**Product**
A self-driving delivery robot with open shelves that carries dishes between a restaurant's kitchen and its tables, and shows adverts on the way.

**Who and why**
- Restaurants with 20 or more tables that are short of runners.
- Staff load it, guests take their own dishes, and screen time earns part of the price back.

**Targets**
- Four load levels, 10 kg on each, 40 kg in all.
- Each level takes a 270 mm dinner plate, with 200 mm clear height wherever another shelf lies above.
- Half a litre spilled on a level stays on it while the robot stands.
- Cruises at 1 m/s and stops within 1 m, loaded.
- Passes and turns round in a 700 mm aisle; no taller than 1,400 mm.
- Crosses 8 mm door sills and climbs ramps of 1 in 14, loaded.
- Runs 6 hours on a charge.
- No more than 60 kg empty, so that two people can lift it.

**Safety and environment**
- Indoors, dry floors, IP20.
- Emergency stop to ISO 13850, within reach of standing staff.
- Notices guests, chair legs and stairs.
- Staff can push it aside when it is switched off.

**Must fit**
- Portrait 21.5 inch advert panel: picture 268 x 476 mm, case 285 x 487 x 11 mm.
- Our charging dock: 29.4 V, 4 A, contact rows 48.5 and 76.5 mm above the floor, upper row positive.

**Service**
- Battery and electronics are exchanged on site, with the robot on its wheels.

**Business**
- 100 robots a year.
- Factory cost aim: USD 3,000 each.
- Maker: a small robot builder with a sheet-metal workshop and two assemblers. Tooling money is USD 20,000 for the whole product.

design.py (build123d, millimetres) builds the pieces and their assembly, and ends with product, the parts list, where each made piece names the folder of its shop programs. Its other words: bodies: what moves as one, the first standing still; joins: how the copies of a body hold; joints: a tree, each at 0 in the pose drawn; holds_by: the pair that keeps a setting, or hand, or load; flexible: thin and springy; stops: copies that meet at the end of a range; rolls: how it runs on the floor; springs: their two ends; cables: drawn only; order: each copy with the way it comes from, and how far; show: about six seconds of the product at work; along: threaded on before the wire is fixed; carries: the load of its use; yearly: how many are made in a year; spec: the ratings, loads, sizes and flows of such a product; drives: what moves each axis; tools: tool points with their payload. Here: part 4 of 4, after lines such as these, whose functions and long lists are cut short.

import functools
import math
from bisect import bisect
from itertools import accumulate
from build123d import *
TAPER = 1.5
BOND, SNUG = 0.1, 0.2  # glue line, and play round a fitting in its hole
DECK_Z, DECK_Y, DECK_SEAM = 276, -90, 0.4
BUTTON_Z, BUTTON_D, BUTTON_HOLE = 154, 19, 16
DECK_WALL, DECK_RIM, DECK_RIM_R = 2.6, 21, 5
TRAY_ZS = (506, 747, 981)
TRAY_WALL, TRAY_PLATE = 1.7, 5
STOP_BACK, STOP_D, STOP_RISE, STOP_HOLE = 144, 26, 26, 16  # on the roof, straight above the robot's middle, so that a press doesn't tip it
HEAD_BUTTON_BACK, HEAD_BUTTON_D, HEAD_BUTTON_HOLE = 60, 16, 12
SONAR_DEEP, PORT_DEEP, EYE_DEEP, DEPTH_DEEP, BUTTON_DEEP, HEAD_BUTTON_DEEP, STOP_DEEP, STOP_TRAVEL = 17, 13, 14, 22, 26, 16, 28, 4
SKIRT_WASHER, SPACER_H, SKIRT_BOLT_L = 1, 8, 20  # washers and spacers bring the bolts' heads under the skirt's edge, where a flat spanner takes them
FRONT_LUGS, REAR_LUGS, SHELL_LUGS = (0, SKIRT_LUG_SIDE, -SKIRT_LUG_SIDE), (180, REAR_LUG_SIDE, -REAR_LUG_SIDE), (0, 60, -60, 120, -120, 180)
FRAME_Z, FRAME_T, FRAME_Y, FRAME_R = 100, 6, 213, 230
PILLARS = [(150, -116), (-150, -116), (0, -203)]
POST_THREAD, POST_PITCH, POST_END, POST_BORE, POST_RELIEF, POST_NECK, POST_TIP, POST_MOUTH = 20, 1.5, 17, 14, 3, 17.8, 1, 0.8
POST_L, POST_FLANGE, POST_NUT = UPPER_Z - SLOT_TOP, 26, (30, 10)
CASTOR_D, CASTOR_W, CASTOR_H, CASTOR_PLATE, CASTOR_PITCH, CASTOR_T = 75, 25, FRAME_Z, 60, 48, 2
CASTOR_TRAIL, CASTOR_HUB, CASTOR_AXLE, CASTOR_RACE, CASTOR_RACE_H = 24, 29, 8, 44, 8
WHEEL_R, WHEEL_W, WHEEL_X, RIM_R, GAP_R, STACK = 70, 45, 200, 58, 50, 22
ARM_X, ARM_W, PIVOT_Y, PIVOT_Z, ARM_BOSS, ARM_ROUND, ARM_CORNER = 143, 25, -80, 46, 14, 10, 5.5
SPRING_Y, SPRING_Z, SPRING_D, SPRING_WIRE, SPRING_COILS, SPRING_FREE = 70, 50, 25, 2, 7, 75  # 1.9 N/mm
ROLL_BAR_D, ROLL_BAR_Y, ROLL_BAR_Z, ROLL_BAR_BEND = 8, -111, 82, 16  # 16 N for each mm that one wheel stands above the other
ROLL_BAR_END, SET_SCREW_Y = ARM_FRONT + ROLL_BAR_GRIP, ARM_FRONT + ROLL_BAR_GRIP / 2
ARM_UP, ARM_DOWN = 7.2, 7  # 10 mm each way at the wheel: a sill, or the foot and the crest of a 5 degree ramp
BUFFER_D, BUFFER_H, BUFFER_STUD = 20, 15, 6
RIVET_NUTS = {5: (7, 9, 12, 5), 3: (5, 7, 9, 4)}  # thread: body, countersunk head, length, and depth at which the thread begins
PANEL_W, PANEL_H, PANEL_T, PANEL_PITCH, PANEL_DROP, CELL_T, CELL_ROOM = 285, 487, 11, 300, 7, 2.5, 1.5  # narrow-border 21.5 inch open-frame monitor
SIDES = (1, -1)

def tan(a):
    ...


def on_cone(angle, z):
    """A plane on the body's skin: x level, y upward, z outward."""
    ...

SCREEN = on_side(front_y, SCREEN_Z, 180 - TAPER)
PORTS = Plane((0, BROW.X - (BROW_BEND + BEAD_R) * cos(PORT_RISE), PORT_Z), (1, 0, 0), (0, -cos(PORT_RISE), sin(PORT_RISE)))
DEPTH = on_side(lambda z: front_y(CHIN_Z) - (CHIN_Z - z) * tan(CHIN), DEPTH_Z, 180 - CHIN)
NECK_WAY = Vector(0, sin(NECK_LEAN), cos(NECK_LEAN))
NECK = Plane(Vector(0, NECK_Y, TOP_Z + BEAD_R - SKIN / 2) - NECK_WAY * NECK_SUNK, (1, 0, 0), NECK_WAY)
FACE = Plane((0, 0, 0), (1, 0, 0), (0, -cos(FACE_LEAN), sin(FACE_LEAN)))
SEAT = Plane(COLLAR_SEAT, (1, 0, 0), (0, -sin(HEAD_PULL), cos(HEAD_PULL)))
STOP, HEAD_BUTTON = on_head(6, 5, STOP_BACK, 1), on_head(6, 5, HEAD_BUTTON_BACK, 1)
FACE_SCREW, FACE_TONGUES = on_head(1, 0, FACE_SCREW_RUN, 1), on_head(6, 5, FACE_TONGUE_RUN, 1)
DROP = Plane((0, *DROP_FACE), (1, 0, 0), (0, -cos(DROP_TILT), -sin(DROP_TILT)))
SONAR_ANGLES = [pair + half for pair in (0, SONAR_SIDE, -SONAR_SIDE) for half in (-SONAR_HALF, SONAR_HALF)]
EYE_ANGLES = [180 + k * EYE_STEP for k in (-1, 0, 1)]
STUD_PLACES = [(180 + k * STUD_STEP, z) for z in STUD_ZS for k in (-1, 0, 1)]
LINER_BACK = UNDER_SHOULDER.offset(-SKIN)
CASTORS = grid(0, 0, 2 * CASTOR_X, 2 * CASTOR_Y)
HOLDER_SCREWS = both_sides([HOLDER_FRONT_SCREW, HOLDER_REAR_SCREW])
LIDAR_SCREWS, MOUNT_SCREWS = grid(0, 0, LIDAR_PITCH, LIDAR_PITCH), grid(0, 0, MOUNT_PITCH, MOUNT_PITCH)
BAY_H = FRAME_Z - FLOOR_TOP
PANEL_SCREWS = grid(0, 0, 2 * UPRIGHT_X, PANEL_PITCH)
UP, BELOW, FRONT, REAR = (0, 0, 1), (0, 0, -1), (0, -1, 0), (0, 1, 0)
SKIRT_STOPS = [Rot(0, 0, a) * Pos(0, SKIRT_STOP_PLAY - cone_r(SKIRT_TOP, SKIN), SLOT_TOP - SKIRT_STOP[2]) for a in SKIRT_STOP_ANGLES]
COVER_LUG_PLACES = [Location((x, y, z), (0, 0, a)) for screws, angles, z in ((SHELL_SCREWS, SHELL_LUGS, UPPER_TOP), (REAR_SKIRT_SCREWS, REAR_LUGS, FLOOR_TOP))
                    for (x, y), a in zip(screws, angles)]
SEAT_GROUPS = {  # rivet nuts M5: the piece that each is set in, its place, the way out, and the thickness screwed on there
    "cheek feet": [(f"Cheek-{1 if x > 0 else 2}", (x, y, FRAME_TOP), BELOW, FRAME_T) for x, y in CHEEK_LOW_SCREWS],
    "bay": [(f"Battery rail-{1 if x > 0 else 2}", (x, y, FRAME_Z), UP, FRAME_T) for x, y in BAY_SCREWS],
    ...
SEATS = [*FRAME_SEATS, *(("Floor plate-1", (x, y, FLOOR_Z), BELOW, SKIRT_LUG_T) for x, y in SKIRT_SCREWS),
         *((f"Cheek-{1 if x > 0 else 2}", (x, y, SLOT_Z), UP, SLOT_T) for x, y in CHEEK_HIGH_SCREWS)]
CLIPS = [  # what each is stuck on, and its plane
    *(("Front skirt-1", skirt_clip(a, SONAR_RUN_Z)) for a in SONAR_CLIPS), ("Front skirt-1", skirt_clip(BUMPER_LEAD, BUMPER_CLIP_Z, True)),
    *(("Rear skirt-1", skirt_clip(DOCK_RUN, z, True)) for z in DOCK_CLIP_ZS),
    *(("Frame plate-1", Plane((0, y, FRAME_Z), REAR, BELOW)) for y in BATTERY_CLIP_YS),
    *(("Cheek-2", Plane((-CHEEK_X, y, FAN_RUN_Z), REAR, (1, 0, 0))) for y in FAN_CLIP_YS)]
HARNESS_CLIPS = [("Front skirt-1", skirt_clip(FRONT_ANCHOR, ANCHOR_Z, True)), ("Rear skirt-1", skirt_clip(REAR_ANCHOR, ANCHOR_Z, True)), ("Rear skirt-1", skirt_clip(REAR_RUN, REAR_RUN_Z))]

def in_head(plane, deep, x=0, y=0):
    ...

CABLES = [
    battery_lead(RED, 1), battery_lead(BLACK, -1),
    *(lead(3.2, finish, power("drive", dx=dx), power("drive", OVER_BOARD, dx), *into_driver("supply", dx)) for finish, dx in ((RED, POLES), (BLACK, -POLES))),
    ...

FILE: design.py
# ---------------------------------------------------------------- product

def made(material, finish, *names, **more):
    return {name: {"folder": name.lower().replace(" ", "_").replace("-", "_"), "material": material, "finish": finish, **more} for name in names}


def bought(name, material, finish, grams, *threads):
    return {"bought": name, "material": material, "finish": finish, "grams": grams, **({"threads": list(threads)} if threads else {})}


def thread(male, d, pitch, z0, z1, x=0, y=0):
    return {"male": male, "d": d, "pitch": pitch, "from": [x, y, z0], "to": [x, y, z1]}


def copies(name, first, last=None):
    """Copies 1 to first, or first to last."""
    return [f"{name}-{k}" for k in (range(first, last + 1) if last else range(1, first + 1))]


def put(names, way=None, travel=30):
    return {"put": [names] if isinstance(names, str) else names, **({"from": list(way), "travel": travel} if way else {})}


def outward(angle, way=1):
    return on_cone(angle, 0).z_dir * way


WHITE, GLOSS_BLACK, TRAY_BLACK = "#e9e9ee paint", "#111113 paint", "#1d1d1f plastic"
HUB_MOTOR = "brushless hub motor 140 mm, 24 V 150 W, 5 N m, with Hall sensors, 1024 line encoder, two sealed bearings 6002 and tyre"
CASTOR = "swivel castor, top plate 60 x 60, 75 x 25 rubber, 60 kg"
LIDAR = "2D lidar scanner, 360 degrees, 25 m, 5 V 2.5 W"
AXIAL_FAN = "axial fan 50 x 50 x 15, 12 V, 22 m3/h"
MONITOR = "open-frame LCD display 21.5 inch, narrow border, with cover glass and driver board, 12 V 16 W"
STOP_BUTTON = "emergency stop button 16 mm, 26 mm head, twist release, 2 NC"
DEPTH_CAMERA = "stereo depth camera with infrared projector, USB, 5 V 2 W"
HANDS = (("left", 1, 1), ("right", 2, -1))
EDGINGS = [f"{hand} {part} edging" for part in ("shield", "foot", "shoulder") for hand in ("Left", "Right")]
LEVELS = ("Lower", "Middle", "Top")
CASTOR_NAMES = ("rear left", "front left", "rear right", "front right")


def hub_motor(n):
    return [f"Hub motor stator-{n}", f"Hub motor winding-{n}", f"Hub motor encoder-{n}", *copies("Hub bearing inner ring", 2 * n - 1, 2 * n)], \
           [f"Hub motor rotor-{n}", f"Tyre-{n}", *copies("Hub bearing outer ring", 2 * n - 1, 2 * n)]


def castor_steps(k):
    return [put([f"Castor {part}-{k}" for part in ("plate", "fork", "wheel")], BELOW), put(copies("Castor screw", 4 * k - 3, 4 * k), BELOW, 110)]


def drive_group(hand, n, side):
    return {"group": f"{hand} drive", "steps": [
        put(f"Rocker arm-{n}"), put(f"Pivot bush-{2 * n - 1}", (1, 0, 0), 15), put(f"Pivot bush-{2 * n}", (-1, 0, 0), 15),
        put(f"Pivot fork-{n}", UP, 100), put(f"Pivot screw-{n}", (side, 0, 0), 70), put(f"Pivot washer-{n}", (-side, 0, 0), 20), put(f"Pivot nut-{n}", (-side, 0, 0), 20),
        put(sum(hub_motor(n), []), BELOW, 40), put(f"Axle clamp-{n}", BELOW), put(copies("Clamp screw", 2 * n - 1, 2 * n), UP, 40),
        put(f"Stop buffer-{n + 4}", UP), put(f"Wheel spring-{n}", UP)]}


def clip_steps(host):
    return [put(f"{name}-{k}", plane.z_dir, 10) for name, clips in (("Cable clip", CLIPS), ("Harness clip", HARNESS_CLIPS)) for k, (on, plane) in enumerate(clips, 1) if on == host]


def fascia_steps(name, first):
    return [put(f"{name} fascia-1"), put(copies(f"{name} fascia rib", 2), REAR), put(copies("Fascia magnet", first, first + 1), REAR)]


def seam_steps(first):
    return [put(f"Seam tab-{k}", outward(side * 90, -1)) for k, side in enumerate(SIDES, first)]


def edging_steps(hand, side):
    return [{"put": [f"{hand} shield edging-1"], "path": [[-side * 0.3, 0.8, 30], [-side * 32, 26, 4]]}, put(f"{hand} foot edging-1", (-side * 0.5, 0.85, 0.2), 40)]


def nuts_of(*hosts):
    """The rivet nuts of these pieces, one step for each side that they go in from."""
    ways = {}
    for k, (host, _, way, _) in enumerate(SEATS, 1):
        if host in hosts:
            ways.setdefault(way, []).append(f"Rivet nut-{k}")
    return [put(names, way, 15) for way, names in ways.items()]


def screws_of(group):
    seats = SEAT_GROUPS[group]
    return put([f"Frame screw-{SEATS.index(seat) + 1}" for seat in seats], seats[0][2])


# Service, with the robot on its wheels. A flat spanner slackens three bolts under the rim, and a half of the skirt slides off; its one plug is pulled on the way.
# Behind the rear half lie the battery's plug, the fuses and the motors' plugs. Two thumb screws free the battery: its lead is taken from its clips, and it is drawn
# out by its handle with the rear castors set straight. With both halves off, the leads that stay with the body are unplugged at the two open ends, and four
# thumb screws free the board holder: it slides out to the rear with both boards, the motor driver and the navigation computer.
# The deck lifts off over the Android computer and the plugged holes to the lidar's screws.
# Both fascias hold by magnets, over the screws of the screen, the speakers and the head. One screw under the chin opens the face.
ORDER = [
    *({"group": f"cheek {n}", "steps": [put(f"Cheek-{n}"), *nuts_of(f"Cheek-{n}")]} for n in (1, 2)),
    put("Frame plate-1"), put(copies("Grommet", 2), BELOW, 15), put("@cheek 1", UP), put("@cheek 2", UP), screws_of("cheek feet"),
    put(["Fan frame-1", "Fan rotor-1"], (-1, 0, 0)), put(copies("Fan screw", 4), (-1, 0, 0)), put(copies("Fan nut", 4), (1, 0, 0), 10),
    put(copies("Stop buffer", 2), BELOW), *clip_steps("Frame plate-1"), *clip_steps("Cheek-2"),
    *(step for hand, n, side in HANDS for step in (drive_group(hand, n, side), put(f"@{hand} drive", BELOW, 150))), put(copies("Fork screw", 8), UP),
    put("Anti-roll bar-1", FRONT, 190), put(copies("Set screw", 2), UP, 20),
    *(step for k in range(1, 5) for step in castor_steps(k)), put(copies("Floor pillar", len(PILLARS)), BELOW),
    {"group": "floor", "steps": [
        put("Floor plate-1"), put(["Bumper band-1", *copies("Battery rail", 2)], UP), *nuts_of("Floor plate-1", *copies("Battery rail", 2)),
        put(copies("Stop buffer", 3, 4), UP), put(copies("Thin stud nut", 7, 8), BELOW), put("Battery keeper-2", UP), put(copies("Unit screw", 9, 10), UP), put("Battery pad-2", REAR)]},
    put("@floor", BELOW, 110), screws_of("bay"), put(copies("Short frame screw", len(PILLARS)), BELOW),
    {"group": "slot plate", "steps": [
        put("Slot plate-1"), put(copies("Post", 4), UP), put(copies("Post nut", 4), BELOW), put("Brake resistor-1", BELOW), put(copies("Board screw", 9, 10), BELOW)]},
    put("@slot plate", UP, 70), put(copies("Slot plate screw", 8), UP),
    {"group": "cover", "steps": [put("Skirt cover-1"), put(copies("Skirt stop", len(SKIRT_STOPS)), BELOW)]}, put("@cover", UP, 80),
    {"group": "lidar", "steps": [put("Lidar mount-1"), put(["Lidar base-1", "Lidar window-1"], UP), put(copies("Lidar screw", 4), BELOW)]},
    put("@lidar", UP), put(copies("Lidar screw", 5, 8), UP), put("Mount seal-1", UP, 40),
    {"group": "column frame", "steps": [
        put("Cross member-1"), put("Upright-1", (1, 0, 0)), put(["Cross member-2", "Top cross member-1"], (-1, 0, 0)), put("Upright-2", (-1, 0, 0)), put(copies("Foot rail", 2), BELOW),
        *nuts_of(*copies("Foot rail", 2), *copies("Upright", 2), *copies("Cross member", 2), "Top cross member-1"), put(copies("Liner rivet nut", 4), REAR, 15)]},
    {"group": "shell", "steps": [
        put("Body shell-1"), *edging_steps("Left", 1), *edging_steps("Right", -1),
        put("Left shoulder edging-1", (-0.79, 0.61, 0), 40), put("Right shoulder edging-1", (0.79, 0.61, 0), 40),
        *(put(f"Cover lug-{k + 1}", outward(a, -1)) for k, a in enumerate(SHELL_LUGS)), put(copies("Lug insert", 6), BELOW)]},
    *({"group": f"drop sensor {n}", "steps": [put(f"Drop sensor holder-{n}"), put(f"Drop sensor-{n}", DROP.z_dir)]} for n in (1, 2)),
    {"group": "body", "steps": [
        put("Upper plate-1"), put("@column frame", UP), screws_of("rails"), put(copies("Spacer", 4, 7), UP), put("Android computer-1", UP, 50), put(copies("Computer screw", 4), UP),
        put(copies("Hole plug", 4), UP), put(copies("Speaker", 2), UP), put("@drop sensor 1", UP), put("@drop sensor 2", UP), put(copies("Board screw", 11, 22), UP),
        put("@shell", UP, 820), put(copies("Cover screw", 6), BELOW)]},
    put("@body", UP), put(copies("Post nut", 5, 8), UP),
    {"group": "drawer", "steps": [
        put("Board holder-1"), put([*copies("Clinch standoff", 8), *copies("Box standoff", 8)], BELOW, 15),
        put(["Motor driver-1", "Navigation computer-1", "Power board-1", "Control board-1"], UP), put([*copies("Unit screw", 8), *copies("Board screw", 8)], UP)]},
    put("@drawer", REAR, 470), *({"put": [f"Thumb screw-{k}"], "path": [[0, 0, 12], [0, math.copysign(80, y), 0]]} for k, (_, y) in enumerate(HOLDER_SCREWS, 3)),
    *(put(f"Motor plug-{n}", (side, 0, 0), 75) for _, n, side in HANDS),
    {"group": "head", "steps": [
        put("Head housing-1"), {"put": ["Neck collar-1"], "path": [list(SEAT.z_dir * 40), [0, -220, 0]]},
        put("Neck-1", -NECK_WAY, 80), {"put": ["Neck cap-1"], "path": [list(NECK_WAY * 26), list(NECK.y_dir * -70), [0, -160, 0]]},
        put("Neck bracket-1", -NECK_WAY), put("Neck grommet-1", -NECK_WAY, 10), put(copies("Neck screw", 3), -NECK_WAY, 140),
        put("Head button-1", HEAD_BUTTON.z_dir), put("Head button nut-1", -HEAD_BUTTON.z_dir, 15),
        put(["Stop button body-1", "Stop button head-1"], STOP.z_dir, 40), put("Panel nut-2", -STOP.z_dir, 27), put("Face bezel-1", FACE.z_dir)]},
    put("@head", UP, 70), screws_of("bracket"),

    {"group": "pane", "steps": [put("Face panel-1"), put("Face display-1", -FACE.z_dir)]},
    {"group": "face", "steps": [put("Face frame-1"), put("Face insert-1", FACE_SCREW.z_dir, 6), put("Face camera-1", -FACE.z_dir, 6), put("@pane", FACE.z_dir)]},
    put("@face", -SEAT.y_dir, 60), put("Face screw-1", FACE_SCREW.z_dir, 10),
    {"group": "liner", "steps": [put("Rear liner-1"), put(["Tray pocket-1", *copies("Antenna", 2)], FRONT), put("Top tray seal-1", -LINER_BACK.z_dir, 10), put("Liner rib-1", BELOW)]},
    put("@liner", REAR, 130), put(copies("Liner screw", 4), REAR), put("Deck seal-1", REAR, 10),
    *(step for n, name in enumerate(LEVELS, 1) for step in (
        {"group": f"{name} tray", "steps": [put(f"{name} tray plate-1"), *([put(f"Tray seal-{n}", UP)] if name != "Top" else []), put(f"{name} tray-1", UP)]},
        put(f"@{name} tray", REAR, 160), screws_of(name))),
    {"group": "screen", "steps": [put(["Screen-1", "Screen cell-1", "Screen glass-1"]), put(copies("Screen hanger", 2), REAR), put(copies("Unit screw", 11, 14), -SCREEN.z_dir)]},
    {"put": ["@screen"], "path": [[0, -PANEL_DROP * tan(TAPER), -PANEL_DROP], [0, -100, 0]]}, screws_of("hangers"),
    {"group": "upper fascia", "steps": [*fascia_steps("Upper", 1), put(copies("Upper ultrasonic sensor", 2), PORTS.z_dir)]},
    {"put": ["@upper fascia"], "path": [[0, -0.3, 4], [0, -160, 0]]},
    {"group": "lower fascia", "steps": [*fascia_steps("Lower", 3), put(["Depth camera-1", *copies("Depth camera lens", 2), "Depth camera projector-1"], -DEPTH.z_dir)]},
    {"put": ["@lower fascia"], "path": [[0, -3.1, 1.1], [0, -160, 0]]},
    {"group": "deck", "steps": [put("Deck plate-1"), put(copies("Deck pin", 2), UP, 15), put("Deck-1", UP)]}, put("@deck", UP),
    put("Battery-1", REAR, 360), {"group": "keeper", "steps": [put("Battery keeper-1"), put("Battery pad-1", FRONT)]}, put("@keeper", REAR, 170), put(copies("Thumb screw", 2), UP, 12),
    {"group": "front skirt", "steps": [
        put("Front skirt-1"), *(put(f"Ultrasonic sensor-{k + 1}", outward(a)) for k, a in enumerate(SONAR_ANGLES)), put("Bumper switch-1", FRONT, 60), *seam_steps(1),
        *(put(name, outward(a, -1)) for name, a in zip(("Skirt lug-1", *copies("Skirt side lug", 2)), FRONT_LUGS)), *clip_steps("Front skirt-1")]},
    put("@front skirt", FRONT, 280), put(copies("Skirt washer", 3), BELOW, 5), put(copies("Skirt bolt", 3), BELOW, SKIRT_BOLT_L),
    {"group": "rear skirt", "steps": [
        put("Rear skirt-1"), *(put(f"Dock receiver-{k + 1}", outward(a)) for k, a in enumerate(EYE_ANGLES)), put("Battery gauge-1", outward(180)),
        put("Power button-1", outward(180), 40), put("Panel nut-1", outward(180, -1)),
        *(step for k, (a, _) in enumerate(STUD_PLACES) for step in (put(f"Charging stud-{k + 1}", outward(a)), put(f"Thin stud nut-{k + 1}", outward(a, -1)))),
        put(copies("Charging bar", 2), outward(180, -1)), *(put(f"Stud nut-{k + 1}", outward(a, -1)) for k, (a, _) in enumerate(STUD_PLACES)), *seam_steps(3),
        *(put(f"Cover lug-{k}", outward(a, -1)) for k, a in enumerate(REAR_LUGS, 7)), put(copies("Lug insert", 7, 9), BELOW), *clip_steps("Rear skirt-1")]},
    put("@rear skirt", REAR, 280), put(copies("Spacer", 3), BELOW, 5), put(copies("Rear skirt bolt", 3), BELOW, SKIRT_BOLT_L),
]

product = {
    "name": "Restaurant delivery robot with shelves",
    "yearly": 100,
    "pieces": {
        **made("ABS", WHITE, "Front skirt", "Rear skirt", "Body shell", "Head housing", "Face bezel"),
        **made("acrylic", "#0e0e10 plastic", "Upper fascia", "Lower fascia", "Upper fascia rib", "Lower fascia rib", "Skirt cover", "Skirt stop"),
        **made("acrylic", "#241d19 plastic", "Face panel"),
        **made("ABS", TRAY_BLACK, "Rear liner", "Deck", "Lower tray", "Middle tray", "Top tray", "Tray pocket", "Liner rib", "Cover lug", "Skirt lug", "Skirt side lug"),
        **made("ABS", "#e9e9ee plastic", "Seam tab"),
        **made("PA12", GLOSS_BLACK, *EDGINGS, "Face frame", "Drop sensor holder"),
        **made("PA12", WHITE, "Neck collar"),
        **made("aluminium 6063-T6", "#c9c9d0 paint", "Neck"),
        **made("aluminium 5052-H32", "#1d1d1f paint", "Lower tray plate", "Middle tray plate", "Top tray plate", "Upper plate", "Lidar mount"),
        **made("aluminium 5052-H32", "aluminium", "Slot plate", "Deck plate", "Board holder"),
        **made("aluminium 6061-T6", "aluminium", "Rocker arm", "Pivot fork"),
        **made("mild steel S235", "dark grey paint", "Floor plate", "Bumper band", "Battery rail", "Frame plate", "Cheek", "Foot rail", "Upright", "Cross member", "Top cross member"),
        **made("mild steel S235", "zinc steel", "Battery keeper", "Screen hanger"),
        **made("structural steel S355", "zinc steel", "Axle clamp", "Neck bracket", "Neck cap"),
        **made("spring steel", "zinc steel", "Wheel spring", "Anti-roll bar"),
        **made("free-cutting steel 11SMnPb30", "blackened steel", "Post",
               threads=[thread(True, POST_THREAD, POST_PITCH, -POST_RELIEF, -POST_END), thread(True, POST_THREAD, POST_PITCH, POST_L + POST_RELIEF, POST_L + POST_END)]),
        **made("brass C360", "nickel", "Charging stud"),
        **made("brass C260", "brass", "Charging bar"),
        **made("foam", "dark grey foam", "Battery pad", "Tray seal", "Top tray seal", "Deck seal"),
        **made("FR4", "green", "Power board", "Control board"),
        "Hub motor stator": bought(HUB_MOTOR, "steel", "steel", 740),
        "Hub motor winding": bought(HUB_MOTOR, "copper", "copper", 380),
        "Hub motor encoder": bought(HUB_MOTOR, "FR4", "green plastic", 15),
        "Hub motor rotor": bought(HUB_MOTOR, "aluminium", "aluminium", 900),
        "Tyre": bought(HUB_MOTOR, "rubber", "black rubber", 240),
        "Hub bearing inner ring": bought(HUB_MOTOR, "bearing steel", "steel", 9),
        "Hub bearing outer ring": bought(HUB_MOTOR, "bearing steel", "steel", 21),
        "Castor plate": bought(CASTOR, "zinc steel", "zinc steel", 100),
        "Castor fork": bought(CASTOR, "zinc steel", "zinc steel", 130),
        "Castor wheel": bought(CASTOR, "rubber", "dark grey rubber", 87),
        "Pivot bush": bought("flanged sintered bush 10 x 16 x 10, flange 22 x 3", "sintered bronze", "bronze", 12),
        "Pivot screw": bought("shoulder screw 10 x 50, M8, ISO 7379, 12.9", "alloy steel 12.9", "blackened steel", 45, thread(True, 8, 1.25, -2.8, -13)),
        "Stop buffer": bought("rubber stop buffer 20 x 15 with a steel stud M6 x 6", "rubber", "black rubber", 12, thread(True, 6, 1, 0, -BUFFER_STUD)),
        "Battery": bought("lithium-ion battery pack 25.9 V 20 Ah with protection, balancing and thermistor", "cells in a plastic case", "blue plastic", 3600),
        "Motor driver": bought("two-channel brushless servo motor driver, 24 V, 15 A a channel, CAN, with its own logic supply, two quick-stop inputs and phase-short braking",
                               "aluminium", "dark grey paint", 430),
        "Motor plug": bought("keyed push-pull plug 20 mm, three poles of 15 A and eight for signals", "PA6", "black plastic", 22),
        "Navigation computer": bought("fanless navigation computer, 9 to 36 V 15 W", "aluminium", "aluminium", 520),
        "Android computer": bought("Android computer with display outputs, audio amplifier, Wi-Fi and 4G, 9 to 36 V 10 W", "aluminium", "aluminium", 340),
        "Brake resistor": bought("wire-wound resistor 1.2 ohm 50 W in an aluminium case", "aluminium", "#c8a24a paint", 32),
        "Fan frame": bought(AXIAL_FAN, "PBT-GF30", "black plastic", 16),
        "Fan rotor": bought(AXIAL_FAN, "PBT-GF30", "dark grey plastic", 11),
        "Lidar base": bought(LIDAR, "aluminium", "black paint", 130, *(thread(False, 3, 0.5, 0, 7, x, y) for x, y in LIDAR_SCREWS)),
        "Lidar window": bought(LIDAR, "PC", "#17171a plastic", 90),
        "Ultrasonic sensor": bought("ultrasonic sensor 22 mm in a rubber sleeve, 5 V", "plastic", "black plastic", 12),
        "Upper ultrasonic sensor": bought("ultrasonic sensor 16 mm in a rubber sleeve, 5 V", "plastic", "#232326 plastic", 6),
        "Drop sensor": bought("infrared time-of-flight distance sensor 12 mm, 2 m, 3 degree beam, 100 Hz, 5 V", "plastic", "black plastic", 4),
        "Dock receiver": bought("infrared receiver 38 kHz in a 6 mm panel holder, 5 V", "plastic", "black plastic", 2),
        "Bumper switch": bought("pressure-sensitive safety edge 28 x 5, 785 long, with 8k2 end resistor", "rubber EPDM", "#1a1a1a rubber", 120),
        "Battery gauge": bought("panel battery gauge 56 x 18, 8 to 35 V", "plastic", "black plastic", 18),
        "Power button": bought("panel push button 16 mm, latching, flush, 5 A", "aluminium", "dark grey paint", 14, thread(True, BUTTON_HOLE, 1, 0, -15)),
        "Head button": bought("momentary push button for a 12 mm hole, 16 mm bezel, 2 A", "aluminium", "dark grey paint", 6, thread(True, HEAD_BUTTON_HOLE, 0.75, 0, -12)),
        "Stop button body": bought(STOP_BUTTON, "PA6", "black plastic", 10, thread(True, STOP_HOLE, 1, 0, -11)),
        "Stop button head": bought(STOP_BUTTON, "PA6", "red plastic", 6),
        "Panel nut": bought("panel nut M16 x 1", "brass", "nickel", 3, thread(False, BUTTON_HOLE, 1, 0, 3)),
        "Head button nut": bought("panel nut M12 x 0.75", "brass", "nickel", 1.2, thread(False, HEAD_BUTTON_HOLE, 0.75, 0, 2.5)),
        "Screen": bought(MONITOR, "steel", "#0e0e10 paint", 1500, *(thread(False, 4, 0.7, 0, 6, x, y) for x, y in PANEL_SCREWS)),
        "Screen cell": bought(MONITOR, "glass", "#2a2e36 plastic", 400),
        "Screen glass": bought(MONITOR, "glass", "clear", 680),
        "Thumb screw": bought("knurled thumb screw M4 x 10, with collar, head 16 x 9.5", "steel", "zinc steel", 8, thread(True, 4, 0.7, 0, -10)),
        "Face display": bought("LCD touch display 10.1 inch with driver board, 5 V 3 W", "glass and steel", "#2a2e36 plastic", 260),
        "Face camera": bought("USB camera module with a 10 mm lens barrel, 5 V", "plastic", "black plastic", 4),
        "Depth camera": bought(DEPTH_CAMERA, "aluminium", "#232326 paint", 60),
        "Depth camera lens": bought(DEPTH_CAMERA, "glass", "#3a3a44 plastic", 1),
        "Depth camera projector": bought(DEPTH_CAMERA, "glass", "#3a3a44 plastic", 0.4),
        "Speaker": bought("loudspeaker 2 inch in a square frame, 4 ohm, 10 W", "zinc steel", "dark grey paint", 106),
        "Antenna": bought("adhesive antenna 80 x 20, Wi-Fi and 4G", "plastic", "black plastic", 3),
        "Grommet": {**bought("nylon snap bushing for a 25 mm hole in 6 mm sheet", "PA6", "black plastic", 1.4), "flexible": True},
        "Neck grommet": {**bought("nylon snap bushing for a 20 mm hole in 4 mm sheet", "PA6", "black plastic", 1), "flexible": True},
        **{name: bought(f"rivet nut M{d}, countersunk head, knurled, steel", "steel", "zinc steel", grams, thread(False, d, pitch, -RIVET_NUTS[d][3], -RIVET_NUTS[d][2]))
           for name, d, pitch, grams in (("Rivet nut", 5, 0.8, 1.6), ("Liner rivet nut", 3, 0.5, 0.8))},
        "Cable clip": bought("self-adhesive nylon cable clip 16 x 16, for leads to 3.5 mm", "PA6", "black plastic", 0.4),
        "Harness clip": bought("self-adhesive nylon cable clip 16 x 16, for a harness to 7 mm", "PA6", "black plastic", 0.5),
        "Hole plug": bought("rubber blanking plug for a 10 mm hole", "rubber EPDM", "black rubber", 1),
        "Skirt washer": bought("large or penny washer ISO7093 M5, 15 x 1, zinc steel", "mild steel", "zinc steel", 1.2),
        "Spacer": bought("aluminium round spacer M4 x 8, plain, outside 8", "aluminium", "aluminium", 0.8),
        "Pivot washer": bought("thick washer 8.4 x 20 x 3, steel", "steel", "zinc steel", 6),
        "Floor pillar": bought("hexagon standoff M5 x 70, male-female, steel", "steel", "zinc steel", 30, thread(True, 5, 0.8, 0, -8), thread(False, 5, 0.8, BAY_H, BAY_H - 12)),
        # Screws without a lock nut, and the posts, have a dry nylon locking patch, as liquid thread lock cracks ABS and acrylic; their names leave it out
        **{name: {"bought": standard} for name, standard in {
            "Castor screw": "ISO7380 M6x8", "Fork screw": "ISO4762 M6x16", "Computer screw": "ISO7380 M4x16", "Clamp screw": "ISO4762 M6x35", "Frame screw": "ISO7380 M5x16",
            "Short frame screw": "ISO7380 M5x10", "Slot plate screw": "ISO10642 M5x16", "Skirt bolt": "ISO4017 M5x20", "Unit screw": "ISO7380 M4x6", "Cover screw": "ISO7380 M4x12",
            "Fan screw": "ISO4762 M4x25", "Board screw": "ISO7380 M3x6", "Face screw": "ISO7380 M3x6", "Lidar screw": "ISO10642 M3x8", "Liner screw": "ISO10642 M3x12",
            "Neck screw": "ISO4762 M6x130", "Post nut": "ISO4035 M20x1.5", "Pivot nut": "ISO7040 M8", "Fan nut": "ISO10511 M4", "Stud nut": "ISO4032 M6",
            "Thin stud nut": "ISO4035 M6", "Lug insert": "INSERT M4x8", "Face insert": "INSERT M3x5", "Fascia magnet": "MAGNET 10x5",
            "Clinch standoff": "STANDOFF M3x10", "Box standoff": "STANDOFF M4x6", "Deck pin": "STUD M5x10", "Rear skirt bolt": "ISO4017 M4x20", "Mount seal": "ORING 125x2",
            "Set screw": "ISO4026 M5x6"}.items()},
    },
    "bodies": {
        "chassis": ["Frame plate-1"],
        **{f"{hand} arm": [f"Rocker arm-{n}", f"Axle clamp-{n}", f"Stop buffer-{n + 4}", f"Set screw-{n}", *hub_motor(n)[0],
                           *(copy for name in ("Pivot bush", "Clamp screw") for copy in copies(name, 2 * n - 1, 2 * n))] for hand, n, _ in HANDS},
        **{f"{hand} wheel": hub_motor(n)[1] for hand, n, _ in HANDS},
        **{f"{name} castor {part}": [f"Castor {part}-{k + 1}"] for k, name in enumerate(CASTOR_NAMES) for part in ("fork", "wheel")},
        "stop button": ["Stop button head-1"],
    },
    "joins": [
        *([f"Pivot bush-{k}", f"Rocker arm-{(k + 1) // 2}", "press"] for k in range(1, 5)),
        *([name, "Frame plate-1", "snap"] for name in copies("Grommet", 2)),
        ["Neck grommet-1", "Neck bracket-1", "snap"], ["Battery gauge-1", "Rear skirt-1", "snap"],
        *([f"Rivet nut-{k}", host, "crimp"] for k, (host, *_) in enumerate(SEATS, 1)),
        *([f"Liner rivet nut-{k}", f"Upright-{(k + 1) // 2}", "crimp"] for k in range(1, 5)),
        *([name, "Board holder-1", "press"] for name in (*copies("Clinch standoff", 8), *copies("Box standoff", 8))), *([name, "Deck plate-1", "press"] for name in copies("Deck pin", 2)),
        *([name, "Upper plate-1", "press"] for name in copies("Hole plug", 4)), ["Mount seal-1", "Lidar mount-1", "press"],
        *([name, "Motor driver-1", "press"] for name in copies("Motor plug", 2)),
        *([f"Battery pad-{n}", f"Battery keeper-{n}", "glue"] for n in (1, 2)),
        ["Battery-1", "Floor plate-1", "rests"], *(["Deck plate-1", name, "rests"] for name in copies("Foot rail", 2)),
        # The knurled inserts are melted in with a hot iron, not pressed cold
        *([f"Lug insert-{k}", f"Cover lug-{k}", "press"] for k in range(1, len(COVER_LUG_PLACES) + 1)), ["Face insert-1", "Face frame-1", "press"],
        *([name, "Skirt cover-1", "glue"] for name in (*copies("Post", 4), *copies("Skirt stop", len(SKIRT_STOPS)))),
        *([f"{name}-{k}", host, "glue"] for name, clips in (("Cable clip", CLIPS), ("Harness clip", HARNESS_CLIPS)) for k, (host, _) in enumerate(clips, 1)),
        *([f"Drop sensor-{n}", f"Drop sensor holder-{n}", "glue"] for n in (1, 2)), ["Deck seal-1", "Liner rib-1", "glue"],
        *([name, "Front skirt-1", "glue"] for name in ("Skirt lug-1", *copies("Skirt side lug", 2), *copies("Seam tab", 2), *copies("Ultrasonic sensor", 6), "Bumper switch-1")),
        *([name, "Rear skirt-1", "glue"] for name in (*copies("Cover lug", 7, 9), *copies("Seam tab", 3, 4), *copies("Dock receiver", 3))),
        *([name, "Body shell-1", "glue"] for name in copies("Cover lug", len(SHELL_LUGS))),
        *([f"{name}-1", "Body shell-1", "glue"] for name in EDGINGS),
        *([f"{name}-1", "Rear liner-1", "glue"] for name in EDGINGS if "shield" not in name),
        *([name, "Upper fascia-1", "glue"] for name in (*copies("Upper ultrasonic sensor", 2), *copies("Upper fascia rib", 2))),
        *([name, "Lower fascia-1", "glue"] for name in ("Depth camera-1", *copies("Lower fascia rib", 2))),
        *([f"Fascia magnet-{k}", rib, "glue"] for k, rib in enumerate((*copies("Upper fascia rib", 2), *copies("Lower fascia rib", 2)), 1)),
        *([f"Fascia magnet-{k}", steel, "magnet"] for k, steel in enumerate(("Top cross member-1", "Top cross member-1", *copies("Upright", 2)), 1)),
        *([name, "Rear liner-1", "glue"] for name in (*copies("Antenna", 2), "Top tray seal-1", "Liner rib-1")),
        ["Tray pocket-1", "Rear liner-1", "weld"],  # hot air, with ABS rod
        *([f"{name} tray-1", f"{name} tray plate-1", "glue"] for name in LEVELS), ["Deck-1", "Deck plate-1", "glue"],
        *([f"Tray seal-{n}", f"{name} tray plate-1", "glue"] for n, name in enumerate(LEVELS[:2], 1)),
        *([name, "Face frame-1", "glue"] for name in ("Face panel-1", "Face camera-1")), ["Face display-1", "Face panel-1", "glue"],
        *([name, "Screen-1", "glue"] for name in ("Screen cell-1", "Screen glass-1")),
        *([name, "Head housing-1", "glue"] for name in ("Face bezel-1", "Neck collar-1")), ["Neck collar-1", "Neck-1", "glue"],
        # MIG welds of the floor and of the column frame
        *([name, "Floor plate-1", "weld"] for name in ("Bumper band-1", *copies("Battery rail", 2))),
        *([member, upright, "weld"] for member in (*copies("Cross member", 2), "Top cross member-1") for upright in copies("Upright", 2)),
        *([f"Upright-{n}", f"Foot rail-{n}", "weld"] for n in (1, 2)),
    ],
    "joints": [
        *({"name": f"{hand} suspension", "type": "hinge", "on": "chassis", "moves": f"{hand} arm", "at": [side * ARM_X, PIVOT_Y, PIVOT_Z], "axis": [1, 0, 0],
           "range": [-ARM_DOWN, ARM_UP], "holds_by": "load"} for hand, _, side in HANDS),
        *({"name": f"{hand} wheel", "type": "hinge", "on": f"{hand} arm", "moves": f"{hand} wheel", "at": [side * WHEEL_X, 0, WHEEL_R], "axis": [1, 0, 0]} for hand, _, side in HANDS),
        *({"name": f"{name} castor swivel", "type": "hinge", "on": "chassis", "moves": f"{name} castor fork", "at": [x, y, FRAME_Z], "axis": [0, 0, 1]}
          for name, (x, y) in zip(CASTOR_NAMES, CASTORS)),
        *({"name": f"{name} castor wheel", "type": "hinge", "on": f"{name} castor fork", "moves": f"{name} castor wheel", "at": [x, y + CASTOR_TRAIL, CASTOR_D / 2], "axis": [1, 0, 0]}
          for name, (x, y) in zip(CASTOR_NAMES, CASTORS)),
        {"name": "stop button", "type": "slide", "on": "chassis", "moves": "stop button", "at": in_head(STOP, -STOP_RISE), "axis": list(-STOP.z_dir), "range": [0, STOP_TRAVEL]},
    ],
    # The range ends where the rubber buffers first touch; a blow squeezes them a little further
    "stops": [stop for hand, n, _ in HANDS for stop in (
        {"joint": f"{hand} suspension", "at": ARM_UP, "between": [f"Stop buffer-{n + 4}", f"Stop buffer-{n}"]},
        {"joint": f"{hand} suspension", "at": -ARM_DOWN, "between": [f"Axle clamp-{n}", f"Stop buffer-{n + 2}"]})],
    "springs": [*({"copy": f"Wheel spring-{n}", "from": [f"{hand} arm", [side * ARM_X, SPRING_Y, SPRING_Z]], "to": ["chassis", [side * ARM_X, SPRING_Y, FRAME_Z]]} for hand, n, side in HANDS),
                {"copy": "Anti-roll bar-1", "from": ["left arm", [ARM_X, ROLL_BAR_END, ROLL_BAR_Z]], "to": ["right arm", [-ARM_X, ROLL_BAR_END, ROLL_BAR_Z]]}],
    "drives": [{"joint": f"{hand} wheel", "by": [f"Hub motor stator-{n}", f"Hub motor rotor-{n}"], "rated": 5, "peak": 12, "speed": 980, "brake": False} for hand, n, _ in HANDS],
    "rolls": {"along": [0, -1, 0], "wheels": [*([f"{hand} wheel", f"Tyre-{n}"] for hand, n, _ in HANDS), *([f"{name} castor wheel", f"Castor wheel-{k + 1}"] for k, name in enumerate(CASTOR_NAMES))]},
    "tools": [{"on": "Deck-1", "at": [0, 60, DECK_Z + BOND + DECK_WALL], "payload_kg": 10},
              *({"on": f"{name} tray-1", "at": [0, 60, z + TRAY_PLATE + TRAY_WALL], "payload_kg": 10} for name, z in zip(LEVELS, TRAY_ZS))],
    "carries": [{"on": [name], "newtons": 100} for name in ("Deck-1", "Lower tray-1", "Middle tray-1", "Top tray-1")],
    "cables": CABLES,
    "order": ORDER,
    "show": [
        {"move": {"roll": 900}, "seconds": 2.5},
        {"move": {f"{name} castor swivel": 180 for name in CASTOR_NAMES}, "seconds": 0.7},
        {"move": {"roll": 0}, "seconds": 2.3},
        {"move": {"stop button": STOP_TRAVEL}, "seconds": 0.5},
    ],
    "spec": {"grams": 51000, "size": [520, 524, 1255], "volts": 25.9, "watts": 70, "run_hours": 6, "ip": 20},
}
